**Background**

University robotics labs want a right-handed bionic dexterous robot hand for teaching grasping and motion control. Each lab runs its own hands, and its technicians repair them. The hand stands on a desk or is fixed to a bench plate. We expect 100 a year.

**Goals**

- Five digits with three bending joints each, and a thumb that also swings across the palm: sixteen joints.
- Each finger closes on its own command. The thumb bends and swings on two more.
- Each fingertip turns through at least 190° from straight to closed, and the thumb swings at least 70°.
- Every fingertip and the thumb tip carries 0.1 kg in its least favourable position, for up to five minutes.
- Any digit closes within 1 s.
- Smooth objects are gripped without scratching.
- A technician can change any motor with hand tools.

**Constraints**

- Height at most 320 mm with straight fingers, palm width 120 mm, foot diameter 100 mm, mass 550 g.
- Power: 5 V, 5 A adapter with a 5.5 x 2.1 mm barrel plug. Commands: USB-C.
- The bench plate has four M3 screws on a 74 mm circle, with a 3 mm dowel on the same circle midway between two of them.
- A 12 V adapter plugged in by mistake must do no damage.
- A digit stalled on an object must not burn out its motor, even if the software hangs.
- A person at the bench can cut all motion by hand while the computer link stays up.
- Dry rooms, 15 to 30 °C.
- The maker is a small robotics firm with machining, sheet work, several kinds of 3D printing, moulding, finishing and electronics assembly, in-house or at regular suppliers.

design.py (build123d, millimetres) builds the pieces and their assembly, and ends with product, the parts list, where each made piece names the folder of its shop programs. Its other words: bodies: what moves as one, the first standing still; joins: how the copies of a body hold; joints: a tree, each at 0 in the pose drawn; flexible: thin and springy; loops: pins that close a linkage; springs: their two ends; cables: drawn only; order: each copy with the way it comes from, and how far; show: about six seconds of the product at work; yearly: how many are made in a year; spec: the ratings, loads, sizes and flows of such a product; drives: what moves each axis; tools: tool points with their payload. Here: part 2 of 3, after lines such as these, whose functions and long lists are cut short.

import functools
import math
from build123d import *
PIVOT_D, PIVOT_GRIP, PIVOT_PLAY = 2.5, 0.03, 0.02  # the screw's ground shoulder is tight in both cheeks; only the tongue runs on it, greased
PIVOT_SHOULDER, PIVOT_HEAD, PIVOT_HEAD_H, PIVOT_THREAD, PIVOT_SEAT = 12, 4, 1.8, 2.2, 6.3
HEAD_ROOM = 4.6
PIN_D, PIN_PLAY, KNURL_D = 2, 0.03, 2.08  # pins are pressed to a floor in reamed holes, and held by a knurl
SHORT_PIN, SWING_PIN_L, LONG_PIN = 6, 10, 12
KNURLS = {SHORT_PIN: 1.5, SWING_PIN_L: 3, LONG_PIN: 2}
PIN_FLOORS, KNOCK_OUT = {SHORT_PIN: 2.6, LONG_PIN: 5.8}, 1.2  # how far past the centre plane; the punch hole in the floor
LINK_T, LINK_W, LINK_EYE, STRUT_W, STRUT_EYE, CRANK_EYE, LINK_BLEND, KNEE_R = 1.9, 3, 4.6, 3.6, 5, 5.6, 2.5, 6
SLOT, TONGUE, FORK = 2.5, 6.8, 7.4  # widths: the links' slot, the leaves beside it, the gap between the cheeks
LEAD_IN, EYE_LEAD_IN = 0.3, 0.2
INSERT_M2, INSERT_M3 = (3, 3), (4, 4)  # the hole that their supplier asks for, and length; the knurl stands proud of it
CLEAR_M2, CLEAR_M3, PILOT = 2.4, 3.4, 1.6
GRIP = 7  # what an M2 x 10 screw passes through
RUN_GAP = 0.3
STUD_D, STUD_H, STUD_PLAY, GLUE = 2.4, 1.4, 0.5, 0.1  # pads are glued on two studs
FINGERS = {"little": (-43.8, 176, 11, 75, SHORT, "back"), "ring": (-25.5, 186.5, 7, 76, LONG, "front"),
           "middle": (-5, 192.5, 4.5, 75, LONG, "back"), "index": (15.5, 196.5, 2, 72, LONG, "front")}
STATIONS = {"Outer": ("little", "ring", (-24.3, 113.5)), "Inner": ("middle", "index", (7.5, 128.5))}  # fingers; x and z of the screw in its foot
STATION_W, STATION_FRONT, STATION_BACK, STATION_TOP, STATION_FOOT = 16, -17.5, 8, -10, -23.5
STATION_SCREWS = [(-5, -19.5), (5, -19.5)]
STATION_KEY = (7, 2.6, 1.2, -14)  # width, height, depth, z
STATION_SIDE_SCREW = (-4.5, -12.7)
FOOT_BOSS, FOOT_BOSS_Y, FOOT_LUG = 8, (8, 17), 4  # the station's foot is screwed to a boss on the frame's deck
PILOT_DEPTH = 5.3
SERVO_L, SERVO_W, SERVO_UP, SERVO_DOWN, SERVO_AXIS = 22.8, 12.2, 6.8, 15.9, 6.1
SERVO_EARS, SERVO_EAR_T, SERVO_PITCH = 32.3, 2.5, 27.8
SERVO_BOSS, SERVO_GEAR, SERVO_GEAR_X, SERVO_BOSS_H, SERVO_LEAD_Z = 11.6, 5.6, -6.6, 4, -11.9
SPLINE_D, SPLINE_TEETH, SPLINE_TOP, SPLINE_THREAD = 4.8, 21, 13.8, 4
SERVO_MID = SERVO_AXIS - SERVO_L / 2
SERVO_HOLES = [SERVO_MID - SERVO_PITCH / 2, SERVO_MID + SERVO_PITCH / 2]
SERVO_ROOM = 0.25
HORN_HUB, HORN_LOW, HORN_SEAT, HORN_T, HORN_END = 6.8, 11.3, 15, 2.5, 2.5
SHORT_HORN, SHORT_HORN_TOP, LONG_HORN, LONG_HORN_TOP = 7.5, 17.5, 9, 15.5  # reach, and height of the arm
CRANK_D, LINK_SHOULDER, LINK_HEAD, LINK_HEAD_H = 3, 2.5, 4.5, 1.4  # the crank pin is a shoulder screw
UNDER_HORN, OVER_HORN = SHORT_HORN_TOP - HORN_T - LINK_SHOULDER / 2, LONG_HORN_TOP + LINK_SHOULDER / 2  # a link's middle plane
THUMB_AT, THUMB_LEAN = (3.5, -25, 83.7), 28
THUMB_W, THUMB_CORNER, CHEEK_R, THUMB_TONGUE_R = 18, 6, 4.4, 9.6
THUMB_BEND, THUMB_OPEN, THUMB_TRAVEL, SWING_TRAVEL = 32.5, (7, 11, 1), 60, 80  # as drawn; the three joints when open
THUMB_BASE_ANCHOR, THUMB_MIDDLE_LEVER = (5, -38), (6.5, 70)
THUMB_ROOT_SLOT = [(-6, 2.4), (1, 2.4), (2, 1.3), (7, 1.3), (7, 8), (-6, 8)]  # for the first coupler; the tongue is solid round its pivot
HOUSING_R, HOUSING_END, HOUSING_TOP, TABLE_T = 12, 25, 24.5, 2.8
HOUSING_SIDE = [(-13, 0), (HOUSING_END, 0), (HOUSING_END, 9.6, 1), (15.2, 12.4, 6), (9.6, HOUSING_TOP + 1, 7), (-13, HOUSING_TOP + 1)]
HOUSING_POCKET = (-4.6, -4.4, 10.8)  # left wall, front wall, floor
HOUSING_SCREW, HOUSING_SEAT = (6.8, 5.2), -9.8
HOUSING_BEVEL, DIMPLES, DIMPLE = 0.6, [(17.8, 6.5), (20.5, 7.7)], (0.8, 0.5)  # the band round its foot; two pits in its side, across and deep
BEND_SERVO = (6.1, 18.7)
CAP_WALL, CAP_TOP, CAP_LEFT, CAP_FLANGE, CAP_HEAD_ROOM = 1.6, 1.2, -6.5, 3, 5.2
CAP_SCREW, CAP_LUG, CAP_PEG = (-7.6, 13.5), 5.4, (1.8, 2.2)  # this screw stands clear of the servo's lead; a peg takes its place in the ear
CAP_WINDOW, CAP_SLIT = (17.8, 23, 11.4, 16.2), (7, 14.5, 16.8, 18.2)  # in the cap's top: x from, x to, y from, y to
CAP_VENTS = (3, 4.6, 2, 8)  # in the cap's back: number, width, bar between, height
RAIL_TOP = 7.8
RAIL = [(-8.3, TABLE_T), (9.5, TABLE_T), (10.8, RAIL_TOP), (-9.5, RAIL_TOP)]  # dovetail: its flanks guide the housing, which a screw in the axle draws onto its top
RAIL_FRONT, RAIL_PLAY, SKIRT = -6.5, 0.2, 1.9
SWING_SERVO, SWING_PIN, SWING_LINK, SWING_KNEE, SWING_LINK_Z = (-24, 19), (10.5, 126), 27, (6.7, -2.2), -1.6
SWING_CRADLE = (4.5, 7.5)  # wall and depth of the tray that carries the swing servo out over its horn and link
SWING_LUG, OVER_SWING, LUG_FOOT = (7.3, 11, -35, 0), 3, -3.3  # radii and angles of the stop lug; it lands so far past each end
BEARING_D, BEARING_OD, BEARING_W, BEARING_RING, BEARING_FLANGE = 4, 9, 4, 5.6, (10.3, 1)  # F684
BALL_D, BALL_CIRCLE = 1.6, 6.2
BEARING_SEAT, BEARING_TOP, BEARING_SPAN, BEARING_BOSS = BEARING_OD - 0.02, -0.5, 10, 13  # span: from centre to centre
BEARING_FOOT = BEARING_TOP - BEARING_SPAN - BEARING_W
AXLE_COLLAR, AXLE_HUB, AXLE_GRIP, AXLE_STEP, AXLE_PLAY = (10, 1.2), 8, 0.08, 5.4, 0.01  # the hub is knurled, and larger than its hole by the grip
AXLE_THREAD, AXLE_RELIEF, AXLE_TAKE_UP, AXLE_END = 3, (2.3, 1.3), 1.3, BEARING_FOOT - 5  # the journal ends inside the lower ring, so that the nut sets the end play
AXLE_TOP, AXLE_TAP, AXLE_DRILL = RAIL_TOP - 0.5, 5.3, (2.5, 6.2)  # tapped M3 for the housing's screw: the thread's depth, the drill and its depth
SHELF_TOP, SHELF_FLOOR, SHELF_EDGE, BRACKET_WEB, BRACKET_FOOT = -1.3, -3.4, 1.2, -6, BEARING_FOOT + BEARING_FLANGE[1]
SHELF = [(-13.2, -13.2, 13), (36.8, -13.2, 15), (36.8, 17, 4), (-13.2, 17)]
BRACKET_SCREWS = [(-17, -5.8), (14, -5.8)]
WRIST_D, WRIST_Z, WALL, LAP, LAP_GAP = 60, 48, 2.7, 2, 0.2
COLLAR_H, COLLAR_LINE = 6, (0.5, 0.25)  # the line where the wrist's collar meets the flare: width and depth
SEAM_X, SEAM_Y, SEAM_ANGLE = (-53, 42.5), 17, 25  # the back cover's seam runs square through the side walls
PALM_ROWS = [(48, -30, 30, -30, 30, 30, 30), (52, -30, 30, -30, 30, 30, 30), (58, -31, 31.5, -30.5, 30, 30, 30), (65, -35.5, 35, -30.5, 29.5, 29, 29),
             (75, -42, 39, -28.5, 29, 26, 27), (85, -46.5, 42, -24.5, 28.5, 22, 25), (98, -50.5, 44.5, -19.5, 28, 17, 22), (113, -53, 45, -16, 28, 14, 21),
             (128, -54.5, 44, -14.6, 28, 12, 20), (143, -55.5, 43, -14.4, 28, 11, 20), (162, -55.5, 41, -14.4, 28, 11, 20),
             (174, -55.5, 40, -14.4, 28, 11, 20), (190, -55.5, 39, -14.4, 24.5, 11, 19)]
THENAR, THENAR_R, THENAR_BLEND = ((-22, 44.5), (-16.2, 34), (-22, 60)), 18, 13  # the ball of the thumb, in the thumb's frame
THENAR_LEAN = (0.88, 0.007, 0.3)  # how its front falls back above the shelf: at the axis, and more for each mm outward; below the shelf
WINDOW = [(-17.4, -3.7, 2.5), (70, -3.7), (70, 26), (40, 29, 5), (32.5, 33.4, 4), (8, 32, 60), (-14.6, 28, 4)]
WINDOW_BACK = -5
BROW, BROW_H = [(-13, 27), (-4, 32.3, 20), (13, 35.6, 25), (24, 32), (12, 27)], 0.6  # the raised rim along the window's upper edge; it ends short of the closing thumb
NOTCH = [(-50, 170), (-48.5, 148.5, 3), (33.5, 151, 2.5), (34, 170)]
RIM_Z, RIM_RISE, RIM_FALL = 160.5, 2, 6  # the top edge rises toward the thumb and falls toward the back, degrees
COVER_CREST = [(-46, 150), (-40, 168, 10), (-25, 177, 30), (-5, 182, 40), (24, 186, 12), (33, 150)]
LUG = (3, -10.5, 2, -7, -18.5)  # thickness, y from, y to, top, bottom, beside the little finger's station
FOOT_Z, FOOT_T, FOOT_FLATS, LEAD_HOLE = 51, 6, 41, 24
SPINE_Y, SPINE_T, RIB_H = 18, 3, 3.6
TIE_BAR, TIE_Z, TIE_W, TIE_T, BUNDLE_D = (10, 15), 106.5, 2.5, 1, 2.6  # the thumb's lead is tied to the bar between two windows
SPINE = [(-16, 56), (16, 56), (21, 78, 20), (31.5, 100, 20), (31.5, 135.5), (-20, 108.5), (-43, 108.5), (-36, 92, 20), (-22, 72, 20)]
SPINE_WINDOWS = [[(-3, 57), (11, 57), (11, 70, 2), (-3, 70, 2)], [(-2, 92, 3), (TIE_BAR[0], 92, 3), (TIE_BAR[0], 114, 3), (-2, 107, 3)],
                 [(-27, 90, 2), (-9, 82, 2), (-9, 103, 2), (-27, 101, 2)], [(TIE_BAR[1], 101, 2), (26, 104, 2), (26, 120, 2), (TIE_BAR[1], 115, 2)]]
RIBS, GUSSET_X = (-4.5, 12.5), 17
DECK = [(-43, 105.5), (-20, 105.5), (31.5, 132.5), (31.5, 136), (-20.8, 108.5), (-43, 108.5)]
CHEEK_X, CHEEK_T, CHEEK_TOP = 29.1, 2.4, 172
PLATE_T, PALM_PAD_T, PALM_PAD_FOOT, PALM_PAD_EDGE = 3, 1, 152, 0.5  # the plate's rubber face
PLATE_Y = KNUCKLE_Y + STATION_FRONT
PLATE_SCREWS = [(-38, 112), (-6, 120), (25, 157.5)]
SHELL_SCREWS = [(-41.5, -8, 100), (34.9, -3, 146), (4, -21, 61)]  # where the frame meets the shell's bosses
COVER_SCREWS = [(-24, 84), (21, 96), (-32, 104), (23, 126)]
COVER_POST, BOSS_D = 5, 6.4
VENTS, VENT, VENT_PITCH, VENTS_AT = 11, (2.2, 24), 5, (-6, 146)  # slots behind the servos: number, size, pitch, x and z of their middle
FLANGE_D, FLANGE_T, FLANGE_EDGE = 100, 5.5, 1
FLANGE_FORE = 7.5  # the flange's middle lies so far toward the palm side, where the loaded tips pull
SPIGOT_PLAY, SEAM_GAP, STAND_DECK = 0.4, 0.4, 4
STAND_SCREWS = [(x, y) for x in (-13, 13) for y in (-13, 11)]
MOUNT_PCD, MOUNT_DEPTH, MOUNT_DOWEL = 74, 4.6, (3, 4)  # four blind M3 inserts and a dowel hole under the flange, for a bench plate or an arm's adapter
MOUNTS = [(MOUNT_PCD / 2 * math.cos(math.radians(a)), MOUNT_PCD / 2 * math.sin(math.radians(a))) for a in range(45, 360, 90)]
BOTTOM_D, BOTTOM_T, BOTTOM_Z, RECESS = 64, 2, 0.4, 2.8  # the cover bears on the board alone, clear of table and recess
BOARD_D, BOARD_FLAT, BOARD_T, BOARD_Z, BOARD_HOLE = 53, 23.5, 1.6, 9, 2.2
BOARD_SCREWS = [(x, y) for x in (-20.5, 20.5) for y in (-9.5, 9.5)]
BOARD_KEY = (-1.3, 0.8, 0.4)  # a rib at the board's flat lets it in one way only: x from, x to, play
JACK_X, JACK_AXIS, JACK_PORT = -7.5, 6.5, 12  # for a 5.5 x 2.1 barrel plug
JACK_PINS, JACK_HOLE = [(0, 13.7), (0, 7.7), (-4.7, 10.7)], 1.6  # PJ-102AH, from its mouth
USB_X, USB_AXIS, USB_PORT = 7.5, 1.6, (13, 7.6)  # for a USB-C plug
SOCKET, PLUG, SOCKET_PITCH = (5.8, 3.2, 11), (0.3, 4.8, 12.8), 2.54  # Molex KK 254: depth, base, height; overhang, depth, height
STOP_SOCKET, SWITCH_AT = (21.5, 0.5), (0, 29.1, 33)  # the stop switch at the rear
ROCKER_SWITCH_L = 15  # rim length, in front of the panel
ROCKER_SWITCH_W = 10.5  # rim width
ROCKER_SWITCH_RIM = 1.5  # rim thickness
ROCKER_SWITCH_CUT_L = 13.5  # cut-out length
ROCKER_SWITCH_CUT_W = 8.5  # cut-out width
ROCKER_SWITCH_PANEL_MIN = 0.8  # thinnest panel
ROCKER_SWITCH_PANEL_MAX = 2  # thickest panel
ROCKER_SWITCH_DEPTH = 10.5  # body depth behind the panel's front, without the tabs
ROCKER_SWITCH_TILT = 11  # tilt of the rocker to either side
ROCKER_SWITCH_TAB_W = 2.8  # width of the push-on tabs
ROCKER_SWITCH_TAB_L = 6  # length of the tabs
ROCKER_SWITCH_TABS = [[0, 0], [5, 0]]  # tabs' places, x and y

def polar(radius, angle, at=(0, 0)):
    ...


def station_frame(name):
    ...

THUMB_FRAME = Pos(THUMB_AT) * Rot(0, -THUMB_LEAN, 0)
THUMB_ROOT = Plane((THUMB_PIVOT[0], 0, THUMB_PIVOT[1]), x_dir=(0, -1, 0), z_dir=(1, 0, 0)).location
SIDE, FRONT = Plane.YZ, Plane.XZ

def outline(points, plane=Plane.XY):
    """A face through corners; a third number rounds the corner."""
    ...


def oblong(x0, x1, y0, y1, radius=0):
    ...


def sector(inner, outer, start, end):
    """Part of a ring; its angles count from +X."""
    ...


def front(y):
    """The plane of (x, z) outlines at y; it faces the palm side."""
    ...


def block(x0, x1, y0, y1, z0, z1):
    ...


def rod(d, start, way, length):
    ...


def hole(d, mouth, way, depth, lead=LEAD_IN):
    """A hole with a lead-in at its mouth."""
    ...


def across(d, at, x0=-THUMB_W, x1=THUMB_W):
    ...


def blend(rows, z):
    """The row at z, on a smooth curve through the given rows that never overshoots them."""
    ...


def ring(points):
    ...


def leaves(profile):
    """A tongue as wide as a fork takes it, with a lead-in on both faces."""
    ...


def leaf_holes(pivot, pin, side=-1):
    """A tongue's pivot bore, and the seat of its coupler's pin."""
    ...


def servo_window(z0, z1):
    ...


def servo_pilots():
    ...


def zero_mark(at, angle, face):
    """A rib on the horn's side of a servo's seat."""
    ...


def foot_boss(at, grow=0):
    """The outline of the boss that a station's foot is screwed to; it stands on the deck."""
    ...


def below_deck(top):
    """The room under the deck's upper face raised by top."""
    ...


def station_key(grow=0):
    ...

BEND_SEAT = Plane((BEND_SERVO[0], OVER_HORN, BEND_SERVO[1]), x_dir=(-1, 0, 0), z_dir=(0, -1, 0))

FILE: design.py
SWING_SEAT = Plane((*SWING_SERVO, SWING_LINK_Z + UNDER_HORN), x_dir=(0, -1, 0), z_dir=(0, 0, -1))
HOUSING_BACK = OVER_HORN - SERVO_EAR_T
HOUSING_PLAN = [(-HOUSING_R, -HOUSING_R, HOUSING_R), (HOUSING_END, -HOUSING_R, 1.5), (HOUSING_END, HOUSING_BACK), (-HOUSING_R, HOUSING_BACK, 4)]
SWING_PIN_AT, SWING_PIN_TOP = polar(SWING_PIN[0], SWING_PIN[1] - 90), SWING_PIN_L + LUG_FOOT + 0.1
EAR_END = BEND_SERVO[0] - SERVO_HOLES[0] + 2.8
CAP_SCREWS = [(BEND_SERVO[0] - SERVO_HOLES[0], BEND_SERVO[1]), CAP_SCREW]


def table_plan(grow=0, back=HOUSING_BACK):
    near, far = HOUSING_R - SKIRT + grow, HOUSING_END - SKIRT + grow
    return [(-near, -near, near), (far, -near, 1), (far, back, 1), (-near, back, 3)]


def make_thumb_housing():
    left, wall, floor = HOUSING_POCKET
    web = THUMB_W / 2 + 0.6
    with BuildPart() as part:
        extrude(outline(HOUSING_PLAN), HOUSING_TOP)
        fillet([e for e in part.edges().group_by(Axis.Z)[-1] if e.center().Y < HOUSING_BACK - 0.1 and e.center().X < HOUSING_END - 2], 1.4)
        chamfer(part.edges().group_by(Axis.Z)[0], HOUSING_BEVEL, TABLE_T, reference=part.faces().sort_by(Axis.Z)[0])
        extrude(outline(HOUSING_SIDE, FRONT), 20, both=True, mode=Mode.INTERSECT)
        add(block(left, HOUSING_END + 1, wall, web, floor, 30), mode=Mode.SUBTRACT)  # room for the horn and its link
        extrude(outline([(10, TABLE_T), (HOUSING_END, TABLE_T), (EAR_END, 9, 2), (EAR_END, BEND_SERVO[1] + 4, 2), (10, BEND_SERVO[1] + 4)], front(HOUSING_BACK)), HOUSING_BACK - web)
        add([BEND_SEAT * servo_window(0, 9), *(hole(PILOT, (u, HOUSING_BACK, w), (0, -1, 0), PILOT_DEPTH) for u, w in CAP_SCREWS)], mode=Mode.SUBTRACT)
        add(block(BEND_SERVO[0] - SERVO_AXIS - SERVO_ROOM, BEND_SERVO[0] - SERVO_AXIS + SERVO_L + SERVO_ROOM, web - 1, HOUSING_BACK, BEND_SERVO[1], 30), mode=Mode.SUBTRACT)  # the servo drops in from above
        with BuildSketch(SIDE, mode=Mode.PRIVATE) as tongue:  # leaves of the base joint
            Circle(CHEEK_R - 0.4)
            with Locations(polar(*THUMB_BASE_ANCHOR)):
                Circle(LINK_EYE / 2)
            add(outline([(-0.7, -8), (-0.7, -4.5), (-2.5, -2.5), (0, 0), polar(*THUMB_BASE_ANCHOR), (5.55, 3.9), (5.55, -8)]))
        add(THUMB_ROOT * leaves(tongue.sketch))
        extrude(THUMB_ROOT * outline(THUMB_ROOT_SLOT, SIDE), SLOT / 2, both=True, mode=Mode.SUBTRACT)
        add([THUMB_ROOT * s for s in leaf_holes((0, 0), polar(*THUMB_BASE_ANCHOR))], mode=Mode.SUBTRACT)
        extrude(outline(table_plan(RAIL_PLAY, 20)), TABLE_T + RAIL_PLAY, mode=Mode.SUBTRACT)  # a skirt hides the turntable
        add(block(-HOUSING_R - 1, 0, HOUSING_BACK - 4, 20, 0, TABLE_T + RAIL_PLAY), mode=Mode.SUBTRACT)
        extrude(outline([(x + math.copysign(RAIL_PLAY, x), z) for x, z in RAIL], front(20)), 20 - RAIL_FRONT, mode=Mode.SUBTRACT)
        add(rod(CLEAR_M3, (0, 0, RAIL_TOP), (0, 0, 1), floor - RAIL_TOP), mode=Mode.SUBTRACT)
        x, z = HOUSING_SCREW
        add([rod(CLEAR_M2, (x, HOUSING_SEAT, z), (0, 1, 0), 6), rod(HEAD_ROOM - 0.4, (x, HOUSING_SEAT, z), (0, -1, 0), 4)], mode=Mode.SUBTRACT)
        add([rod(DIMPLE[0], (u, -HOUSING_R, w), (0, 1, 0), DIMPLE[1]) for u, w in DIMPLES], mode=Mode.SUBTRACT)
    return part.part


def make_servo_cap():
    """An open hood over the tail of the bending servo. Its flanges clamp both ears, and the lead leaves by its open end."""
    (x, z), half, (count, width, bar, height) = BEND_SERVO, SERVO_W / 2 + SERVO_ROOM, CAP_VENTS
    low, top, right, back = z - half, z + half + CAP_TOP, x + SERVO_L - SERVO_AXIS + SERVO_ROOM + CAP_WALL, OVER_HORN + SERVO_DOWN + SERVO_ROOM + CAP_WALL
    seat = OVER_HORN + CAP_FLANGE
    with BuildPart() as part:
        extrude(outline([(CAP_LEFT, OVER_HORN), (EAR_END, OVER_HORN), (EAR_END, seat), (right, seat), (right, back, 2), (CAP_LEFT, back, 6)], Plane.XY.offset(low)), top - low)
        add(block(CAP_LEFT, right, THUMB_W / 2 + 1, OVER_HORN, z + half, top))  # visor over the ears
        add([BEND_SEAT * servo_window(-SERVO_DOWN - SERVO_ROOM, 0), block(CAP_LEFT, x - SERVO_AXIS + 1, seat, back, low, z + half)], mode=Mode.SUBTRACT)
        for vent in (oblong(*CAP_WINDOW), oblong(*CAP_SLIT, 0.5)):
            extrude(outline(vent, Plane.XY.offset(z + half)), CAP_TOP, mode=Mode.SUBTRACT)
        with BuildSketch(front(back)):
            with Locations((x - SERVO_MID + 0.5, z)):
                with GridLocations(width + bar, 0, count, 1):
                    RectangleRounded(width, height, 1)
        extrude(amount=CAP_WALL, mode=Mode.SUBTRACT)
        with BuildSketch(front(seat)):
            with Locations(CAP_SCREW):
                RectangleRounded(CAP_LUG, CAP_LUG, 1.5)
        extrude(amount=seat - HOUSING_BACK)
        add(rod(CAP_PEG[0], (x - SERVO_HOLES[1], OVER_HORN, z), (0, -1, 0), CAP_PEG[1]))
        chamfer(part.faces().filter_by(FRONT).sort_by_distance((x - SERVO_HOLES[1], OVER_HORN - CAP_PEG[1], z))[0].edges(), LEAD_IN)
        for u, w in CAP_SCREWS:
            add([rod(CLEAR_M2 - 0.2, (u, HOUSING_BACK, w), (0, 1, 0), seat - HOUSING_BACK), rod(CAP_HEAD_ROOM, (u, seat, w), (0, 1, 0), 20)], mode=Mode.SUBTRACT)
        add(block(right - CAP_WALL, right, seat, back - CAP_WALL, z - CAP_HEAD_ROOM / 2 + 0.4, z + CAP_HEAD_ROOM / 2 - 0.4), mode=Mode.SUBTRACT)  # the screw's well opens into the pocket
    return part.part


def make_turntable():
    x, z = HOUSING_SCREW
    with BuildPart() as part:
        extrude(outline(table_plan()), TABLE_T)
        chamfer(part.edges().group_by(Axis.Z)[0], 0.6)
        extrude(outline(RAIL, front(HOUSING_BACK - 1)), HOUSING_BACK - 1 - RAIL_FRONT)
        chamfer([e for e in part.edges().filter_by(Plane.XZ) if abs(e.center().Y - RAIL_FRONT) < 0.01 and e.center().Z > TABLE_T + 0.1], LEAD_IN)
        extrude(sector(*SWING_LUG), -LUG_FOOT, dir=(0, 0, -1))
        add([hole(AXLE_HUB, (0, 0, AXLE_COLLAR[1]), (0, 0, 1), RAIL_TOP), rod(AXLE_COLLAR[0] + 0.4, (0, 0, 0), (0, 0, 1), AXLE_COLLAR[1])], mode=Mode.SUBTRACT)
        add(hole(INSERT_M2[0], (x, RAIL_FRONT, z), (0, 1, 0), 4.6), mode=Mode.SUBTRACT)
        add([hole(PIN_D, (*SWING_PIN_AT, 0), (0, 0, 1), SWING_PIN_TOP), rod(KNOCK_OUT, (*SWING_PIN_AT, 0), (0, 0, 1), RAIL_TOP)], mode=Mode.SUBTRACT)
    return part.part


def axle_profile():
    """Radius and height of the swing axle's corners, from its thread up to its hub."""
    journal, hub, collar, thread, relief = (BEARING_D - AXLE_PLAY) / 2, (AXLE_HUB + AXLE_GRIP) / 2, AXLE_COLLAR[0] / 2, AXLE_THREAD / 2, AXLE_RELIEF[0] / 2
    start, seat = BEARING_FOOT + AXLE_TAKE_UP, AXLE_COLLAR[1]
    return [(thread - 0.4, AXLE_END), (thread, AXLE_END + 0.4), (thread, start - AXLE_RELIEF[1]), (relief, start - AXLE_RELIEF[1]), (relief, start), (journal - LEAD_IN, start), (journal, start + LEAD_IN),
            (journal, BEARING_TOP), (AXLE_STEP / 2, BEARING_TOP), (AXLE_STEP / 2, 0), (collar, 0), (collar, seat), (hub, seat), (hub, AXLE_TOP - LEAD_IN), (hub - LEAD_IN, AXLE_TOP)]


def make_swing_axle():
    """One piece through both bearings. The housing's screw clamps the turntable onto its collar"""
    (drill, depth), tapped = AXLE_DRILL, AXLE_TOP - AXLE_TAP
    bore = [(AXLE_THREAD / 2, AXLE_TOP), (AXLE_THREAD / 2, tapped), (drill / 2, tapped), (drill / 2, AXLE_TOP - depth), (0, AXLE_TOP - depth - 0.3 * drill)]
    with BuildPart() as part:
        revolve(outline([(0, AXLE_END), *axle_profile(), *bore], FRONT), Axis.Z)
    return part.part


def make_thumb_bracket():
    """The shelf under the thumb, with the seats of the swing bearings and the swing servo's stool."""
    back, (x, y), top = SPINE_Y - THUMB_AT[1], SWING_SERVO, SWING_SEAT.origin.Z - SERVO_EAR_T
    half, floor, (inner, outer, start, end) = SERVO_W / 2 + SERVO_ROOM + 2, LUG_FOOT - RUN_GAP, SWING_LUG
    wide, deep = SERVO_W / 2 + SERVO_ROOM + SWING_CRADLE[0], SWING_CRADLE[1]
    with BuildPart() as part:
        extrude(outline(SHELF, Plane.XY.offset(SHELF_FLOOR)), SHELF_TOP - SHELF_FLOOR)
        fillet(part.edges().group_by(Axis.Z)[-1], SHELF_EDGE)
        extrude(outline([(-BEARING_BOSS / 2, -BEARING_BOSS / 2, 6), (10, -BEARING_BOSS / 2, 6), (20, 10, 10), (20, back), (x - half, back), (x - half, 30), (-11, 26, 4), (-11, 6, 4), (-BEARING_BOSS / 2, 2)], Plane.XY.offset(BRACKET_FOOT)), SHELF_TOP - BRACKET_FOOT)
        extrude(outline(oblong(-6, 14, 12, 34, 3), Plane.XY.offset(BRACKET_FOOT)), BRACKET_WEB - BRACKET_FOOT, mode=Mode.SUBTRACT)
        chamfer(part.edges().group_by(Axis.Z)[0].sort_by(Axis.X)[0], 2)  # clears the frame's foot
        with BuildSketch(Plane.XY.offset(SHELF_FLOOR)):  # floor under the lug
            Circle(outer + 1.8)
        extrude(amount=-2, taper=30)
        extrude(Pos(0, 0, floor) * sector(inner - RUN_GAP, outer + RUN_GAP, start - SWING_TRAVEL - OVER_SWING, end + OVER_SWING), 4, dir=(0, 0, 1), mode=Mode.SUBTRACT)  # its ends stop the lug
        extrude(outline([(-16, 4), (11, 4, 2), (11, 17, 2), (-16, 17)], Plane.XY.offset(floor)), 4, mode=Mode.SUBTRACT)  # the swing link runs here
        add(rod(BEARING_BOSS - 0.2, (0, 0, floor), (0, 0, 1), SHELF_TOP - floor))
        add(block(x - half, x + wide, 30, back, SHELF_TOP, top))
        extrude(outline([(x - wide, y - 11.5, 2), (x + wide, y - 11.5, 2), (x + wide, back), (x - half, back), (x - wide, 34, 6)], Plane.XY.offset(top - deep)), deep)  # it tapers to clear the back cover
        add([SWING_SEAT * s for s in (servo_window(0, SERVO_UP + 0.6), *servo_pilots())], mode=Mode.SUBTRACT)
        for d, u in ((SERVO_BOSS, 0), (SERVO_GEAR, SERVO_GEAR_X)):  # the servo's bosses pass the tray's floor
            add(SWING_SEAT * rod(d + 2 * RUN_GAP, (u, 0, SERVO_EAR_T), (0, 0, 1), deep), mode=Mode.SUBTRACT)
        add(SWING_SEAT * zero_mark(11.5, 0, SERVO_EAR_T + deep))
        seat = BEARING_TOP - BEARING_FLANGE[1]
        add([hole(BEARING_SEAT, (0, 0, seat), (0, 0, -1), seat - BRACKET_FOOT), hole(BEARING_SEAT, (0, 0, BRACKET_FOOT), (0, 0, 1), BEARING_W)], mode=Mode.SUBTRACT)
        add(rod(BEARING_FLANGE[0] + 0.5, (0, 0, seat), (0, 0, 1), 2), mode=Mode.SUBTRACT)
        add([hole(INSERT_M3[0], (u, back, w), (0, -1, 0), 6.5) for u, w in BRACKET_SCREWS], mode=Mode.SUBTRACT)
        extrude(bracket_key(), 1.5, dir=(0, 1, 0), taper=10)
    return part.part


def bracket_key(grow=0):
    return outline(oblong(-8 - grow, 4 + grow, -7.5 - grow, -4 + grow), front(SPINE_Y - THUMB_AT[1]))


# ------------------------------------------------------------------ palm
def ease(t, width=3):
    """Nothing below zero and t above it, with a round corner between."""
    return width * math.log1p(math.exp(t / width))


def palm_gap(x, y, z, row):
    """How far a point lies outside the skin: the palm's rounded section, blended with the ball of the thumb."""
    x0, x1, y0, y1, r_front, r_back = row
    r = r_front if y < (y0 + y1) / 2 else r_back
    q = (abs(x - (x0 + x1) / 2) - (x1 - x0) / 2 + r, abs(y - (y0 + y1) / 2) - (y1 - y0) / 2 + r)
    palm = math.hypot(max(q[0], 0), max(q[1], 0)) + min(max(q), 0) - r
    c, s = math.cos(math.radians(THUMB_LEAN)), math.sin(math.radians(THUMB_LEAN))
    u, w = (x - THUMB_AT[0]) * c + (z - THUMB_AT[2]) * s, (z - THUMB_AT[2]) * c - (x - THUMB_AT[0]) * s
    v = y - THUMB_AT[1] - (THENAR_LEAN[0] + THENAR_LEAN[1] * u) * ease(w - 3) - THENAR_LEAN[2] * ease(-w - 6)
    q = [max(lo - p, p - hi if k != 1 else y - THUMB_AT[1] - hi) + THENAR_R for k, (p, (lo, hi)) in enumerate(zip((u, v, w), THENAR))]
    ball = math.hypot(*(max(p, 0) for p in q)) + min(max(q), 0) - THENAR_R
    width = THENAR_BLEND * min((z - WRIST_Z - 2) / 18, 1)
    share = max(width - abs(palm - ball), 0) / width if width > 0 else 0
    return min(palm, ball) - share**2 * max(width, 0) / 4


@functools.cache
def palm_sections():
    """Level sections of the skin: for each point, its place and the level step that takes it 1 mm inward."""
    sections, count = [], 72
    for k in range(40):
        z = WRIST_Z + (PALM_ROWS[-1][0] - WRIST_Z) * (0.7 * k / 39 + 0.3 * (k / 39) ** 2)
        row, above, points = blend(PALM_ROWS, z), blend(PALM_ROWS, z + 0.01), []
        cx, cy, a, b = (row[0] + row[1]) / 2, (row[2] + row[3]) / 2, (row[1] - row[0]) / 2, (row[3] - row[2]) / 2
        for n in range(count):
            dx, dy, lo, hi = a * math.sin(2 * math.pi * n / count), b * math.cos(2 * math.pi * n / count), 0.5, 2.6
            for _ in range(20):
                mid = (lo + hi) / 2
                x, y = cx + dx * mid, cy + dy * mid
                lo, hi = (mid, hi) if palm_gap(x, y, z, row) < 0 else (lo, mid)
            here = palm_gap(x, y, z, row)
            normal = Vector(palm_gap(x + 0.01, y, z, row) - here, palm_gap(x, y + 0.01, z, row) - here, palm_gap(x, y, z + 0.01, above) - here).normalized()
            points.append((Vector(x, y, z), Vector(normal.X, normal.Y, 0) / -(1 - normal.Z**2)))
        sections.append(points)
    return sections


@functools.cache
def palm_skin(depth=0):
    return Solid.make_loft([ring([p + inward * depth for p, inward in points]) for points in palm_sections()])


def above_rim():
    return Pos(-8, 0, RIM_Z) * Rot(-RIM_FALL, -RIM_RISE, 0) * block(-80, 80, -60, 60, 0, 60)


def behind_seam(shift=0):
    slope, middle = math.tan(math.radians(SEAM_ANGLE)), sum(SEAM_X) / 2
    vee = [(x, SEAM_Y + shift + (abs(x - middle) - SEAM_X[1] + middle) * slope) for x in (-70, middle, 70)]
    return Solid.extrude(outline([*vee, (70, 45), (-70, 45)], Plane.XY.offset(WRIST_Z - 1)), (0, 0, 160))


def collar_line():
    return rod(WRIST_D + 8, (0, 0, WRIST_Z + COLLAR_H), (0, 0, 1), COLLAR_LINE[0]) - palm_skin(COLLAR_LINE[1])


def make_palm_shell():
    little, (thick, y0, y1, top, low) = station_frame("little"), LUG
    face = -STATION_W / 2
    with BuildPart() as part:
        add(palm_skin())
        add([behind_seam(), above_rim(), collar_line()], mode=Mode.SUBTRACT)
        add((palm_skin(WALL / 2 + LAP_GAP / 2) & (behind_seam() - behind_seam(LAP))) - above_rim())  # lip for the back cover
        add(Solid.extrude(THUMB_FRAME * outline(BROW, front(WINDOW_BACK - THUMB_AT[1])), (0, -50, 0)) & palm_skin(-BROW_H))
        add(palm_skin(WALL), mode=Mode.SUBTRACT)
        extrude(outline(NOTCH, front(0)), 30, mode=Mode.SUBTRACT)
        extrude(THUMB_FRAME * outline(WINDOW, front(WINDOW_BACK - THUMB_AT[1])), 50, mode=Mode.SUBTRACT)
        for x, y, z in SHELL_SCREWS:
            add(rod(BOSS_D, (x, y, z), (0, -1, 0), 16) & palm_skin(WALL / 2 + LAP_GAP / 2))
            add(hole(INSERT_M2[0], (x, y, z), (0, -1, 0), 4.2), mode=Mode.SUBTRACT)
        with BuildPart(mode=Mode.PRIVATE) as lug:  # it springs aside as the little finger's station slides in behind it
            extrude(outline([(y0, low), (y1, low), (y1, top, 1.5), (y0, top, 1.5)], SIDE.offset(face - thick)), thick)
            chamfer(lug.faces().sort_by(Axis.X)[-1].edges(), 2 * LEAD_IN)
        add(little * lug.part)
        add((little * block(face - 9, face - 1, y0, y1, low, low + 3.5)) & palm_skin(WALL / 2 + LAP_GAP / 2))
        add([little * across(CLEAR_M2, STATION_SIDE_SCREW, face - thick, face), little * across(HEAD_ROOM - 0.4, STATION_SIDE_SCREW, face - thick - 4, face - 2)], mode=Mode.SUBTRACT)
    return part.part


def make_back_cover():
    seat = SPINE_Y + SPINE_T
    with BuildPart() as part:
        add(palm_skin())
        add(behind_seam(), mode=Mode.INTERSECT)
        add(collar_line(), mode=Mode.SUBTRACT)
        add(above_rim() - Solid.extrude(outline(COVER_CREST, front(40)), (0, -21, 0)), mode=Mode.SUBTRACT)
        add(palm_skin(WALL / 2 - LAP_GAP / 2) - behind_seam(LAP + LAP_GAP), mode=Mode.SUBTRACT)
        add(palm_skin(WALL), mode=Mode.SUBTRACT)
        for x, z in COVER_SCREWS:
            add(rod(BOSS_D + 0.6, (x, seat, z), (0, 1, 0), 10) & palm_skin(WALL / 2 - LAP_GAP / 2))
            add([rod(CLEAR_M2, (x, seat, z), (0, 1, 0), 10), rod(HEAD_ROOM - 0.4, (x, seat + COVER_POST, z), (0, 1, 0), 10)], mode=Mode.SUBTRACT)
        with BuildSketch(front(seat + 10)):
            with Locations(VENTS_AT):
                with GridLocations(VENT_PITCH, 0, VENTS, 1):
                    SlotOverall(VENT[1], VENT[0], rotation=90)
        extrude(amount=10, mode=Mode.SUBTRACT)
    return part.part

def make_palm_frame():
    """Foot, spine and deck."""
    back, top = SPINE_Y + SPINE_T, FOOT_Z + FOOT_T
    with BuildPart() as part:
        with BuildSketch(Plane.XY.offset(FOOT_Z)):
            Circle(WRIST_D / 2 - WALL - SPIGOT_PLAY)
            Rectangle(FOOT_FLATS, WRIST_D, mode=Mode.INTERSECT)
            Circle(LEAD_HOLE / 2, mode=Mode.SUBTRACT)
        extrude(amount=FOOT_T)
        extrude(outline(SPINE, front(back)), SPINE_T)
        for window in SPINE_WINDOWS:
            extrude(outline(window, front(back)), SPINE_T, mode=Mode.SUBTRACT)
        for x in RIBS:  # the leads run down between these
            extrude(outline([(back, top - 1), (back + RIB_H - 1, top - 1), (back + RIB_H, 75), (back + RIB_H, 112), (back, 116)], SIDE.offset(x)), 1, both=True)
        add(block(*TIE_BAR, back, back + TIE_T + 0.6, TIE_Z - TIE_W / 2 - 0.5, TIE_Z + TIE_W / 2 + 0.5), mode=Mode.SUBTRACT)  # slot for the cable tie
        extrude(outline([(SPINE_Y, top - 1), (SPINE_Y, top + 15.5), (15, top + 15.5), (-2, top - 1)], SIDE.offset(GUSSET_X)), 1.2, both=True)
        extrude(outline(DECK, front(back - 1)), back - 1 - PLATE_Y)
        extrude(outline([(PLATE_Y, 133), (SPINE_Y, 133), (SPINE_Y, 142), (PLATE_Y + 6, CHEEK_TOP), (PLATE_Y, CHEEK_TOP)], SIDE.offset(CHEEK_X)), CHEEK_T)
        for *_, (x, z) in STATIONS.values():
            add(Solid.extrude(outline(foot_boss((x, z)), front(FOOT_BOSS_Y[1])), (0, FOOT_BOSS_Y[0] - FOOT_BOSS_Y[1], 0)) - below_deck(-1))
            add(hole(INSERT_M3[0], (x, FOOT_BOSS_Y[1], z), (0, -1, 0), 5.5), mode=Mode.SUBTRACT)
        for (x, z), (dx, dz) in zip(PLATE_SCREWS, ((0, -1), (0, -1), (1, 0))):
            add([rod(BOSS_D - 0.8, (x, PLATE_Y, z), (0, 1, 0), GRIP), rod(BOSS_D - 0.8, (x + 3 * dx, PLATE_Y, z + 3 * dz), (0, 1, 0), GRIP)])
            add([rod(CLEAR_M2, (x, PLATE_Y, z), (0, 1, 0), GRIP), rod(HEAD_ROOM, (x, PLATE_Y + GRIP, z), (0, 1, 0), 3)], mode=Mode.SUBTRACT)
        for (x, y, z), (dx, dz) in zip(SHELL_SCREWS, ((0, 1), (-1, 0), (0, -1))):
            with BuildSketch(front(y + GRIP)):
                SlotCenterPoint((x + 1.8 * dx, z + 1.8 * dz), (x, z), BOSS_D - 1.4)
            extrude(amount=GRIP)
            add([rod(CLEAR_M2, (x, y, z), (0, 1, 0), GRIP), rod(HEAD_ROOM, (x, y + GRIP, z), (0, 1, 0), 45)], mode=Mode.SUBTRACT)
        for x, z in COVER_SCREWS:
            add(rod(BOSS_D, (x, back, z), (0, -1, 0), SPINE_T))
            add(hole(INSERT_M2[0], (x, back, z), (0, -1, 0), SPINE_T), mode=Mode.SUBTRACT)
        add([THUMB_FRAME * rod(CLEAR_M3, (u, SPINE_Y - THUMB_AT[1], w), (0, 1, 0), SPINE_T) for u, w in BRACKET_SCREWS], mode=Mode.SUBTRACT)
        extrude(THUMB_FRAME * bracket_key(0.15), 1.8, dir=(0, 1, 0), mode=Mode.SUBTRACT)
        add([hole(INSERT_M3[0], (x, y, FOOT_Z), (0, 0, 1), FOOT_T) for x, y in STAND_SCREWS], mode=Mode.SUBTRACT)
    return part.part


def plate_steps(inset=0):
    """The knuckle plate's stepped top edge, from the index to the little finger."""
    steps = []
    for name, (a, b) in zip(FINGERS, ((-7.7, 10.5), (-8.6, 10.5), (-8.6, 10.5), (-8.6, 9))):
        steps += [(station_frame(name) * Pos(x, 0, STATION_TOP - inset)).position for x in (a + inset, b + inset * (-1 if name == "index" else 1))]
    return [(p.X, p.Z) for p in reversed(steps)]


def make_knuckle_plate():
    """The black face above the palm, to which the two stations are screwed."""
    corner, right = (station_frame("little") * Pos(-7.7, 0, STATION_FOOT)).position, CHEEK_X + CHEEK_T
    edge = [(-43, 106, 2), (-20, 106), (right, 133), (right, CHEEK_TOP, 3), *plate_steps(), (corner.X, corner.Z), (-44.5, 146)]
    with BuildPart() as part:
        extrude(outline(edge, front(PLATE_Y)), PLATE_T)
        for name in FINGERS:
            extrude(station_frame(name) * station_key(0.15), STATION_KEY[2] + 0.3, mode=Mode.SUBTRACT)
            add([station_frame(name) * hole(INSERT_M2[0], (x, STATION_FRONT, z), (0, -1, 0), PLATE_T) for x, z in STATION_SCREWS], mode=Mode.SUBTRACT)
        add([hole(INSERT_M2[0], (x, PLATE_Y, z), (0, -1, 0), PLATE_T) for x, z in PLATE_SCREWS], mode=Mode.SUBTRACT)
    return part.part


def make_palm_pad():
    """The rubber face that the fingers press things against. It lies in (x, z) of the palm, and leaves the screws in view."""
    right, little = CHEEK_X + CHEEK_T - PALM_PAD_EDGE, station_frame("little")
    left = [(little * Pos(-2.5, 0, z)).position for z in (STATION_TOP - PALM_PAD_EDGE, STATION_FOOT)]
    screws = [(station_frame(name) * Pos(x, 0, z)).position for name in FINGERS for x, z in STATION_SCREWS][1:]
    with BuildPart() as part:
        with BuildSketch():
            add(outline([(left[1].X, PALM_PAD_FOOT, 1), (right, PALM_PAD_FOOT, 1), (right, CHEEK_TOP, 3), *((x, z, 0.5) for x, z in plate_steps(PALM_PAD_EDGE)[:-1]), (left[0].X, left[0].Z, 1)]))
            with Locations(*((p.X, p.Z) for p in screws), PLATE_SCREWS[-1]):
                Circle(INSERT_M2[0] / 2, mode=Mode.SUBTRACT)
        extrude(amount=PALM_PAD_T)
    return part.part


# ------------------------------------------------------------------ stand
BOARD_TOP = BOARD_Z + BOARD_T
SWITCH_SEAT = Plane(SWITCH_AT, x_dir=(0, 0, 1), z_dir=(0, 1, 0))


def make_stand():
    tube, bore, deck = WRIST_D / 2, WRIST_D / 2 - WALL, FOOT_Z - STAND_DECK
    spigot, shoulder = bore - SPIGOT_PLAY / 2, WRIST_Z - SEAM_GAP
    with BuildPart() as part:
        revolve(outline([(BOTTOM_D / 2 + 0.6, 0), (FLANGE_D, 0), (FLANGE_D, FLANGE_T), (tube, FLANGE_T, 0.6), (tube, shoulder - 0.2),
                         (tube - 0.2, shoulder), (spigot, shoulder), (spigot, FOOT_Z - 0.6), (spigot - 0.6, FOOT_Z), (LEAD_HOLE / 2, FOOT_Z, 1), (LEAD_HOLE / 2, deck, 1),
                         (bore - 5, deck), (bore, deck - 5), (bore, RECESS + 0.5), (bore + 0.5, RECESS), (BOTTOM_D / 2 + 0.3, RECESS), (BOTTOM_D / 2 + 0.3, 0.3)], FRONT), Axis.Z)
        add(rod(FLANGE_D, (0, -FLANGE_FORE, -1), (0, 0, 1), FOOT_Z + 2), mode=Mode.INTERSECT)  # trims the flange to its round, off the stand's axis
        rim = -FLANGE_FORE - FLANGE_D / 2
        fillet(part.edges().sort_by_distance((0, rim, FLANGE_T))[0], FLANGE_EDGE)
        chamfer(part.edges().sort_by_distance((0, rim, 0))[0], 0.5)
        for x, y in BOARD_SCREWS:  # posts that the board lies against
            with BuildSketch(Plane.XY.offset(BOARD_TOP)):
                SlotCenterPoint((x * 1.08, y * 1.08), (x, y), BOSS_D - 0.4)
            extrude(amount=deck - BOARD_TOP)
            add(hole(INSERT_M2[0], (x, y, BOARD_TOP), (0, 0, 1), 4.5), mode=Mode.SUBTRACT)
        add([rod(CLEAR_M3, (x, y, deck), (0, 0, 1), STAND_DECK) for x, y in STAND_SCREWS], mode=Mode.SUBTRACT)
        add([hole(INSERT_M3[0], (x, y, 0), (0, 0, 1), MOUNT_DEPTH) for x, y in MOUNTS], mode=Mode.SUBTRACT)
        add(hole(MOUNT_DOWEL[0], (0, MOUNT_PCD / 2, 0), (0, 0, 1), MOUNT_DOWEL[1]), mode=Mode.SUBTRACT)
        key = BOARD_FLAT + BOARD_KEY[2]
        extrude(outline([(bore + 0.5, RECESS + 0.5), (key, RECESS + 4.5), (key, BOARD_TOP + 1), (bore + 0.5, BOARD_TOP + 1)], SIDE.offset(BOARD_KEY[0])), BOARD_KEY[1] - BOARD_KEY[0])
        with BuildSketch(SWITCH_SEAT):  # flat and cut-out for the stop switch
            RectangleRounded(ROCKER_SWITCH_L + 1, ROCKER_SWITCH_W + 1, 1.5)
        extrude(amount=2, mode=Mode.SUBTRACT)
        with BuildSketch(SWITCH_SEAT):
            Rectangle(ROCKER_SWITCH_CUT_L + 0.2, ROCKER_SWITCH_CUT_W)
        extrude(amount=-4, mode=Mode.SUBTRACT)
        with BuildSketch(front(tube + 1)):  # ports at the rear
            with Locations((JACK_X, BOARD_TOP + JACK_AXIS)):
                Circle(JACK_PORT / 2)
            with Locations((USB_X, BOARD_TOP + USB_AXIS)):
                RectangleRounded(*USB_PORT, 2.5)
        extrude(amount=tube + 1 - BOARD_FLAT + 0.5, mode=Mode.SUBTRACT)
    return part.part


def make_bottom_cover():
    with BuildPart() as part:
        with BuildSketch(Plane.XY.offset(BOTTOM_Z)):
            Circle(BOTTOM_D / 2)
        extrude(amount=BOTTOM_T)
        chamfer(part.edges().filter_by(GeomType.CIRCLE), 0.4)
        for x, y in BOARD_SCREWS:
            add(rod(BOSS_D + 0.6, (x, y, BOTTOM_Z), (0, 0, 1), BOARD_Z - BOTTOM_Z - 3))
            add(rod(BOSS_D - 1, (x, y, BOTTOM_Z), (0, 0, 1), BOARD_Z - BOTTOM_Z))
            add([rod(CLEAR_M2, (x, y, 0), (0, 0, 1), BOARD_Z), hole(HEAD_ROOM - 0.4, (x, y, BOTTOM_Z), (0, 0, 1), BOARD_TOP - GRIP - BOTTOM_Z)], mode=Mode.SUBTRACT)
    return part.part


def make_control_board():
    with BuildPart() as part:
        with BuildSketch():
            Circle(BOARD_D / 2)
            with Locations((0, BOARD_FLAT + 5)):
                Rectangle(BOARD_D, 10, mode=Mode.SUBTRACT)
            with Locations(*BOARD_SCREWS):
                Circle(BOARD_HOLE / 2, mode=Mode.SUBTRACT)
            with Locations(*[(JACK_X + x, BOARD_FLAT - y) for x, y in JACK_PINS]):
                Circle(JACK_HOLE / 2, mode=Mode.SUBTRACT)
        extrude(amount=BOARD_T)
    return part.part


# ------------------------------------------------------------------ bought parts
def make_servo_case():
    with BuildPart() as part:
        extrude(outline(oblong(SERVO_AXIS - SERVO_L, SERVO_AXIS, -SERVO_W / 2, SERVO_W / 2, 0.6), Plane.XY.offset(-SERVO_DOWN)), SERVO_UP + SERVO_DOWN)
        with BuildSketch():
            with Locations((SERVO_MID, 0)):
                RectangleRounded(SERVO_EARS, SERVO_W, 1)
            with Locations(*[(x, 0) for x in SERVO_HOLES]):
                Circle(1, mode=Mode.SUBTRACT)
        extrude(amount=SERVO_EAR_T)
        with BuildSketch(Plane.XY.offset(SERVO_UP)):
            Circle(SERVO_BOSS / 2)
            with Locations((SERVO_GEAR_X, 0)):
                Circle(SERVO_GEAR / 2)
        extrude(amount=SERVO_BOSS_H)
        add(rod(SPLINE_D + 0.1, (0, 0, SERVO_UP + SERVO_BOSS_H), (0, 0, -1), 3), mode=Mode.SUBTRACT)
        add(block(SERVO_AXIS - 1.5, SERVO_AXIS, -2, 2, SERVO_LEAD_Z - 0.9, SERVO_LEAD_Z + 0.9), mode=Mode.SUBTRACT)  # where the lead comes out
    return part.part


def spline(grow=0):
    teeth = [polar(SPLINE_D / 2 - 0.25 * (k % 2) + grow, 180 * k / SPLINE_TEETH) for k in range(2 * SPLINE_TEETH)]
    return outline(teeth, Plane.XY.offset(HORN_LOW))


def make_servo_output():
    low = SERVO_UP + SERVO_BOSS_H - 3
    with BuildPart() as part:
        add(rod(SPLINE_D, (0, 0, low), (0, 0, 1), HORN_LOW - low))
        extrude(spline(), SPLINE_TOP - HORN_LOW)
        revolve(outline([(SPLINE_D / 2 - LEAD_IN, SPLINE_TOP), (SPLINE_D / 2 + 0.2, SPLINE_TOP - LEAD_IN - 0.2), (SPLINE_D / 2 + 0.2, SPLINE_TOP)], FRONT), Axis.Z, mode=Mode.SUBTRACT)  # lead-in
        add(rod(2, (0, 0, SPLINE_TOP), (0, 0, -1), SPLINE_THREAD), mode=Mode.SUBTRACT)
    return part.part


def horn(reach, top):
    with BuildPart() as part:
        add(rod(HORN_HUB, (0, 0, HORN_LOW), (0, 0, 1), top - HORN_LOW))
        with BuildSketch(Plane.XY.offset(top - HORN_T)):
            Polygon((0, -HORN_HUB / 2), (reach, -HORN_END), (reach, HORN_END), (0, HORN_HUB / 2), align=None)
            with Locations((reach, 0)):
                Circle(HORN_END)
                Circle(1, mode=Mode.SUBTRACT)
        extrude(amount=HORN_T)
        extrude(spline(0.01), SPLINE_TOP - HORN_LOW, mode=Mode.SUBTRACT)
        add([hole(SPLINE_D - 0.6, (0, 0, HORN_LOW), (0, 0, 1), 1, 0.45), rod(2.2, (0, 0, HORN_LOW), (0, 0, 1), 6), rod(4.2, (0, 0, HORN_SEAT), (0, 0, 1), top - HORN_SEAT)], mode=Mode.SUBTRACT)
    return part.part


def make_short_horn():
    return horn(SHORT_HORN, SHORT_HORN_TOP)


def make_long_horn():
    return horn(LONG_HORN, LONG_HORN_TOP)


def socket_screw(d, length, head, height, key, shoulder=(0, 0), edge=0.1):
    """Origin under the head, shank toward -Z; shoulder: diameter and length of a ground shoulder above the thread."""
    step = [(shoulder[0] / 2, 0), (shoulder[0] / 2, -shoulder[1] + edge), (shoulder[0] / 2 - edge, -shoulder[1])] * (shoulder[1] > 0)
    with BuildPart() as part:
        revolve(outline([(0, height), (head / 2 - 0.2, height), (head / 2, height - 0.2), (head / 2, 0), *step, (d / 2, -shoulder[1]), (d / 2, 0.24 - length), (d / 2 - 0.24, -length), (0, -length)], FRONT), Axis.Z)
        with BuildSketch(Plane.XY.offset(height)):
            RegularPolygon(key / 2, 6, major_radius=False)
        extrude(amount=-0.55 * height, mode=Mode.SUBTRACT)
    return part.part


def make_m2_screw(length):
    return socket_screw(2, length, 3.8, 2, 1.5)


def make_m3_screw():
    return socket_screw(3, 8, 5.5, 3, 2.5)


def make_pivot_screw():
    return socket_screw(2, PIVOT_SHOULDER + PIVOT_THREAD, PIVOT_HEAD, PIVOT_HEAD_H, 1.5, (PIVOT_D, PIVOT_SHOULDER))


def make_link_screw():
    return socket_screw(2, LINK_SHOULDER + HORN_T, LINK_HEAD, LINK_HEAD_H, 1.5, (CRANK_D, LINK_SHOULDER), 0.05)


def make_nut(d, flats, hexagon, height=0):
    """Above the hexagon, a lock nut has the collar that holds its nylon ring."""
    with BuildPart() as part:
        with BuildSketch():
            RegularPolygon(flats / 2, 6, major_radius=False)
        extrude(amount=hexagon)
        revolve(outline([(0, 0), (flats / 2, 0), (0.6 * flats, 0.07 * flats), (0.6 * flats, hexagon - 0.07 * flats), (flats / 2, hexagon), (0, hexagon)], FRONT), Axis.Z, mode=Mode.INTERSECT)
        if height:
            revolve(outline([(0, hexagon), (flats / 2 - 0.15, hexagon), (flats / 2 - 0.15, height, 0.5), (0, height)], FRONT), Axis.Z)
        add(rod(d, (0, 0, 0), (0, 0, 1), hexagon + height), mode=Mode.SUBTRACT)
    return part.part


def make_ear_screw(length):
    with BuildPart() as part:
        revolve(outline([(0, 1.6), (1.9, 1.6, 0.8), (1.9, 0), (1, 0), (1, 1.6 - length), (0.2, -length), (0, -length)], FRONT), Axis.Z)
        with Locations((0, 0, 1.6)):
            Box(2.2, 0.5, 1.8, mode=Mode.SUBTRACT)
            Box(0.5, 2.2, 1.8, mode=Mode.SUBTRACT)
    return part.part


def make_knurled_pin(length):
    with BuildPart() as part:
        add(rod(PIN_D, (0, 0, 0), (0, 0, 1), length))
        chamfer(part.edges().filter_by(GeomType.CIRCLE), LEAD_IN)
        add(rod(KNURL_D, (0, 0, LEAD_IN), (0, 0, 1), KNURLS[length] - LEAD_IN))
    return part.part


def make_cable_tie():
    """Drawn tight round the bar and the lead; the origin lies on the middle of the bar's front face."""
    half = (TIE_BAR[1] - TIE_BAR[0]) / 2
    with BuildPart() as part:
        with BuildSketch():
            for grow, mode in ((TIE_T, Mode.ADD), (0, Mode.SUBTRACT)):
                side = [(half + grow, SPINE_T + grow, grow), (half + grow, -grow / 4, grow), (BUNDLE_D / 2 + 0.6 * grow, -BUNDLE_D - grow, 1 + grow)]
                add(outline([*side, *((-x, y, r) for x, y, r in reversed(side))]), mode=mode)
        extrude(amount=TIE_W / 2, both=True)
        extrude(outline(oblong(half + TIE_T / 2, half + 4.1, -1, 4, 0.5)), 2.35, both=True)  # ratchet head
    return part.part


def make_tube(bore, outside, z0, z1):
    with BuildPart() as part:
        with BuildSketch(Plane.XY.offset(z0)):
            Circle(outside / 2)
            Circle(bore / 2, mode=Mode.SUBTRACT)
        extrude(amount=z1 - z0)
    return part.part


def ball_row(grow=0):
    return Solid.make_torus(BALL_CIRCLE / 2, BALL_D / 2 + grow, Plane.XY.offset(-BEARING_W / 2))


def make_bearing_inner_ring():
    with BuildPart() as part:
        add([make_tube(BEARING_D, BEARING_RING, -BEARING_W, 0), ball_row()])
    return part.part


def make_bearing_outer_ring():
    with BuildPart() as part:
        add([rod(BEARING_OD, (0, 0, 0), (0, 0, -1), BEARING_W), rod(BEARING_FLANGE[0], (0, 0, 0), (0, 0, -1), BEARING_FLANGE[1])])
        add([rod(BEARING_RING + 0.04, (0, 0, 0), (0, 0, -1), BEARING_W), ball_row(0.02)], mode=Mode.SUBTRACT)
        add([rod(BEARING_OD - 1.4, (0, 0, z), (0, 0, -1), 0.2) for z in (0, 0.2 - BEARING_W)], mode=Mode.SUBTRACT)  # the shields lie back
    return part.part


def contacts(ways):
    return [SOCKET_PITCH * (k - (ways - 1) / 2) for k in range(ways)]


def make_socket(ways):
    (d, base, high), half = SOCKET, ways * SOCKET_PITCH / 2
    with BuildPart() as part:
        add([block(-half, half, -d / 2, d / 2, 0, base), block(1.3 - half, half - 1.3, -d / 2, -d / 2 + 0.5, base, high)])  # the wall keys and holds the plug
        add([block(x - 0.32, x + 0.32, -0.32, 0.32, base, high) for x in contacts(ways)])
    return part.part


def make_plug(ways):
    (overhang, d, high), half = PLUG, ways * SOCKET_PITCH / 2
    with BuildPart() as part:
        add(block(-half - overhang, half + overhang, -d / 2, d / 2, 0, high))
        add([block(x - 0.3, x + 0.3, -d / 2 - 0.8, -d / 2, 0, 7) for x in (0.9 - half, half - 0.9)])
        add([block(x - 0.3, x + 0.3, -0.3, 0.3, 0, 8.5) for x in contacts(ways)], mode=Mode.SUBTRACT)
    return part.part


def make_rocker_switch_housing():
    with BuildPart() as housing:
        with Locations((0, 0, ROCKER_SWITCH_RIM / 2)):
            Box(ROCKER_SWITCH_L, ROCKER_SWITCH_W, ROCKER_SWITCH_RIM)
        fillet(housing.edges().filter_by(Axis.Z), 1)
        chamfer(housing.faces().sort_by(Axis.Z)[-1].edges(), 0.5)
        with Locations((0, 0, -ROCKER_SWITCH_DEPTH / 2)):
            Box(ROCKER_SWITCH_CUT_L - 0.3, ROCKER_SWITCH_CUT_W - 0.3, ROCKER_SWITCH_DEPTH)
        with BuildSketch(Plane.XZ):  # snap wedges at both ends; their slopes take every panel thickness
            end = ROCKER_SWITCH_CUT_L / 2 - 0.2
            Polygon((end, -ROCKER_SWITCH_PANEL_MIN), (end + 0.75, -ROCKER_SWITCH_PANEL_MAX - 0.4), (end, -ROCKER_SWITCH_DEPTH * 0.65), align=None)
            mirror(about=Plane.YZ)
        extrude(amount=ROCKER_SWITCH_CUT_W * 0.22, both=True)
        with Locations((0, 0, -2.5 - ROCKER_SWITCH_L / 10)):  # well for the rocker
            Box(ROCKER_SWITCH_CUT_L - 2.3, ROCKER_SWITCH_CUT_W - 1.7, ROCKER_SWITCH_L, align=(Align.CENTER, Align.CENTER, Align.MIN), mode=Mode.SUBTRACT)
        with Locations(Location((0, 0, ROCKER_SWITCH_RIM / 2), (90, 0, 0))):
            Cylinder(0.65, ROCKER_SWITCH_CUT_W - 0.8, mode=Mode.SUBTRACT)  # the rocker's pivots snap in here
        with Locations(*[(x, y, -ROCKER_SWITCH_DEPTH - ROCKER_SWITCH_TAB_L / 2) for x, y in ROCKER_SWITCH_TABS]):
            Box(0.8, ROCKER_SWITCH_TAB_W, ROCKER_SWITCH_TAB_L)
        with Locations(*[Location((x, y, -ROCKER_SWITCH_DEPTH - ROCKER_SWITCH_TAB_L * 0.6), (0, 90, 0)) for x, y in ROCKER_SWITCH_TABS]):
            Cylinder(ROCKER_SWITCH_TAB_W / 7, 2, mode=Mode.SUBTRACT)
    return housing.part


def make_rocker_switch_rocker():
    r, slope = ROCKER_SWITCH_CUT_L / 2 - 1.3, math.tan(math.radians(ROCKER_SWITCH_TILT))
    top = ROCKER_SWITCH_RIM / 2 + 0.3  # height of the V's bottom above the pivot
    with BuildPart() as level:
        with BuildSketch(Plane.XZ):
            Circle(r)
            Polygon((0, top), (r, top + r * slope), (r, -2), (-r, -2), (-r, top + r * slope), align=None, mode=Mode.INTERSECT)
        extrude(amount=ROCKER_SWITCH_CUT_W / 2 - 1, both=True)
        with Locations(Location((0, 0, 0), (90, 0, 0))):
            Cylinder(0.6, ROCKER_SWITCH_CUT_W - 0.9)
        with BuildSketch(Plane(Location((0.55 * r, 0, top + 0.55 * r * slope), (0, -ROCKER_SWITCH_TILT, 0)))):
            Rectangle(r * 0.4, 0.6)  # I: on
        extrude(amount=-0.2, mode=Mode.SUBTRACT)
        with BuildSketch(Plane(Location((-0.55 * r, 0, top + 0.55 * r * slope), (0, ROCKER_SWITCH_TILT, 0)))):
            Circle(r * 0.2)  # O: off
            Circle(r * 0.2 - 0.5, mode=Mode.SUBTRACT)
        extrude(amount=-0.2, mode=Mode.SUBTRACT)
    with BuildPart() as rocker:
        with Locations(Location((0, 0, ROCKER_SWITCH_RIM / 2), (0, -ROCKER_SWITCH_TILT, 0))):
            add(level.part)
    return rocker.part


def make_power_socket():
    with BuildPart() as part:
        add(block(-4.5, 4.5, -3.5, 0, 0, 11))
        extrude(outline([(-4.5, 0), (4.5, 0), (4.5, 10.8, 4.4), (-4.5, 10.8, 4.4)], front(-3.5)), 10.9)
        add(rod(6.4, (0, 0, JACK_AXIS), (0, -1, 0), 9.5), mode=Mode.SUBTRACT)
        add(rod(2, (0, -1.5, JACK_AXIS), (0, -1, 0), 8))
    return part.part


def make_usb_socket():
    with BuildPart() as part:
        extrude(outline(oblong(-4.47, 4.47, 0, 2 * USB_AXIS, 1.2), FRONT), 7.3)
        extrude(outline(oblong(-4.17, 4.17, 0.3, 2 * USB_AXIS - 0.3, 1), FRONT), 6.2, mode=Mode.SUBTRACT)
        add(block(-3.3, 3.3, -6.2, -1.5, USB_AXIS - 0.35, USB_AXIS + 0.35))
    return part.part


# ------------------------------------------------------------------ layout: places, bodies, joins, joints and the order of assembly
PLACES, BODIES, JOINS, JOINTS, LOOPS, DRIVES, TOOLS, SPRINGS, SERVOS = {}, {"palm": []}, [], [], [], [], [], [], {}
HOME, FLIP, UP = Location(), Rot(180, 0, 0), (0, 0, 1)
PLUG_TOP = BOARD_TOP + SOCKET[1] + PLUG[2]


def spot(frame, *point):
    return [round(v, 3) for v in (frame * Pos(*point)).position]


def way(frame, *direction):
    return [round(v, 5) for v in (frame * Pos(*direction)).position - frame.position]


def facing(frame, at, z_dir, x_dir=None):
    return frame * Plane(at, x_dir=x_dir, z_dir=z_dir).location


def put(name, place, body="palm", into=(), how="press"):
    PLACES.setdefault(name, []).append(place)
    copy = f"{name}-{len(PLACES[name])}"
    BODIES.setdefault(body, []).append(copy)
    JOINS.extend([copy, other, how] for other in into)
    return copy


def step(copies, frame=HOME, *moves):
    """A step of the order; moves lead from the place outward, in the given frame."""
    if len(moves) == 1:
        return {"put": copies, "from": way(frame, *Vector(moves[0]).normalized()), "travel": round(Vector(moves[0]).length, 1)}
    return {"put": copies, "path": [way(frame, *move) for move in moves]} if moves else {"put": copies}


def fit(steps, name, place, body="palm", *moves, into=(), how="press"):
    """Places a copy and makes it the next step; moves are in the piece's own frame."""
    copy = put(name, place, body, into, how)
    steps.append(step([copy], place, *moves))
    return copy


def fit_group(steps, name, inner, frame, *moves):
    steps += [{"group": name, "steps": inner}, step([f"@{name}"], frame, *moves)]


def fit_screw(steps, name, seat, body="palm", travel=20):
    return fit(steps, name, seat, body, (0, 0, travel))


def fit_insert(steps, mouth, host, body="palm", size="M2"):
    return fit(steps, f"{size} insert", mouth, body, (0, 0, 10), into=[host])


def fit_pin(steps, frame, at, length, body, *hosts, side=-1):
    """Pressed in to its floor, the knurled end last."""
    place = facing(frame, (side * (length - PIN_FLOORS[length]), *at), (-side, 0, 0))
    return fit(steps, "Long pin" if length == LONG_PIN else "Short pin", place, body, (0, 0, -22), into=hosts)


def fit_nut(steps, frame, body, head=-1, seat=PIVOT_SEAT):
    fit(steps, "Pivot nut", facing(frame, (head * (seat - PIVOT_SHOULDER), 0, 0), (-head, 0, 0), (0, 0, 1)), body, (0, 0, 10))


def fit_pivot(steps, frame, body, head=1):
    """A shoulder screw through a fork; the nut goes tight against its shoulder."""
    fit_nut(steps, frame, body, head)
    fit_screw(steps, "Pivot screw", facing(frame, (head * PIVOT_SEAT, 0, 0), (head, 0, 0)), body)


def fit_segment(steps, name, frame, body, move, head=-1, seat=PIVOT_SEAT):
    """A finger's segment, with the nut already in its pocket, and then its pivot screw."""
    inner = []
    segment = fit(inner, name, frame, body)
    fit_nut(inner, frame, body, head, seat)
    fit_group(steps, f"{body} with its nut", inner, frame, move)
    fit_screw(steps, "Pivot screw", facing(frame, (head * seat, 0, 0), (head, 0, 0)), body)
    return segment


def fit_pad(steps, name, frame, seat, host, body, side):
    fit(steps, name, frame * seat.offset(GLUE).location, body, (0, 0, 2.5), (30 * side, 0, 0), into=[host], how="glue")


def pin_frame(frame, at):
    return facing(frame, (0, *at), (1, 0, 0))


def link_frame(a, b):
    """A link from pin a to pin b."""
    return Plane(a.position, x_dir=b.position - a.position, z_dir=way(a, *UP)).location


def hinge(name, on, moves, axis, **more):
    JOINTS.append({"name": name, "type": "hinge", "on": on, "moves": moves, "at": spot(axis, 0, 0, 0), "axis": way(axis, *UP), **more})
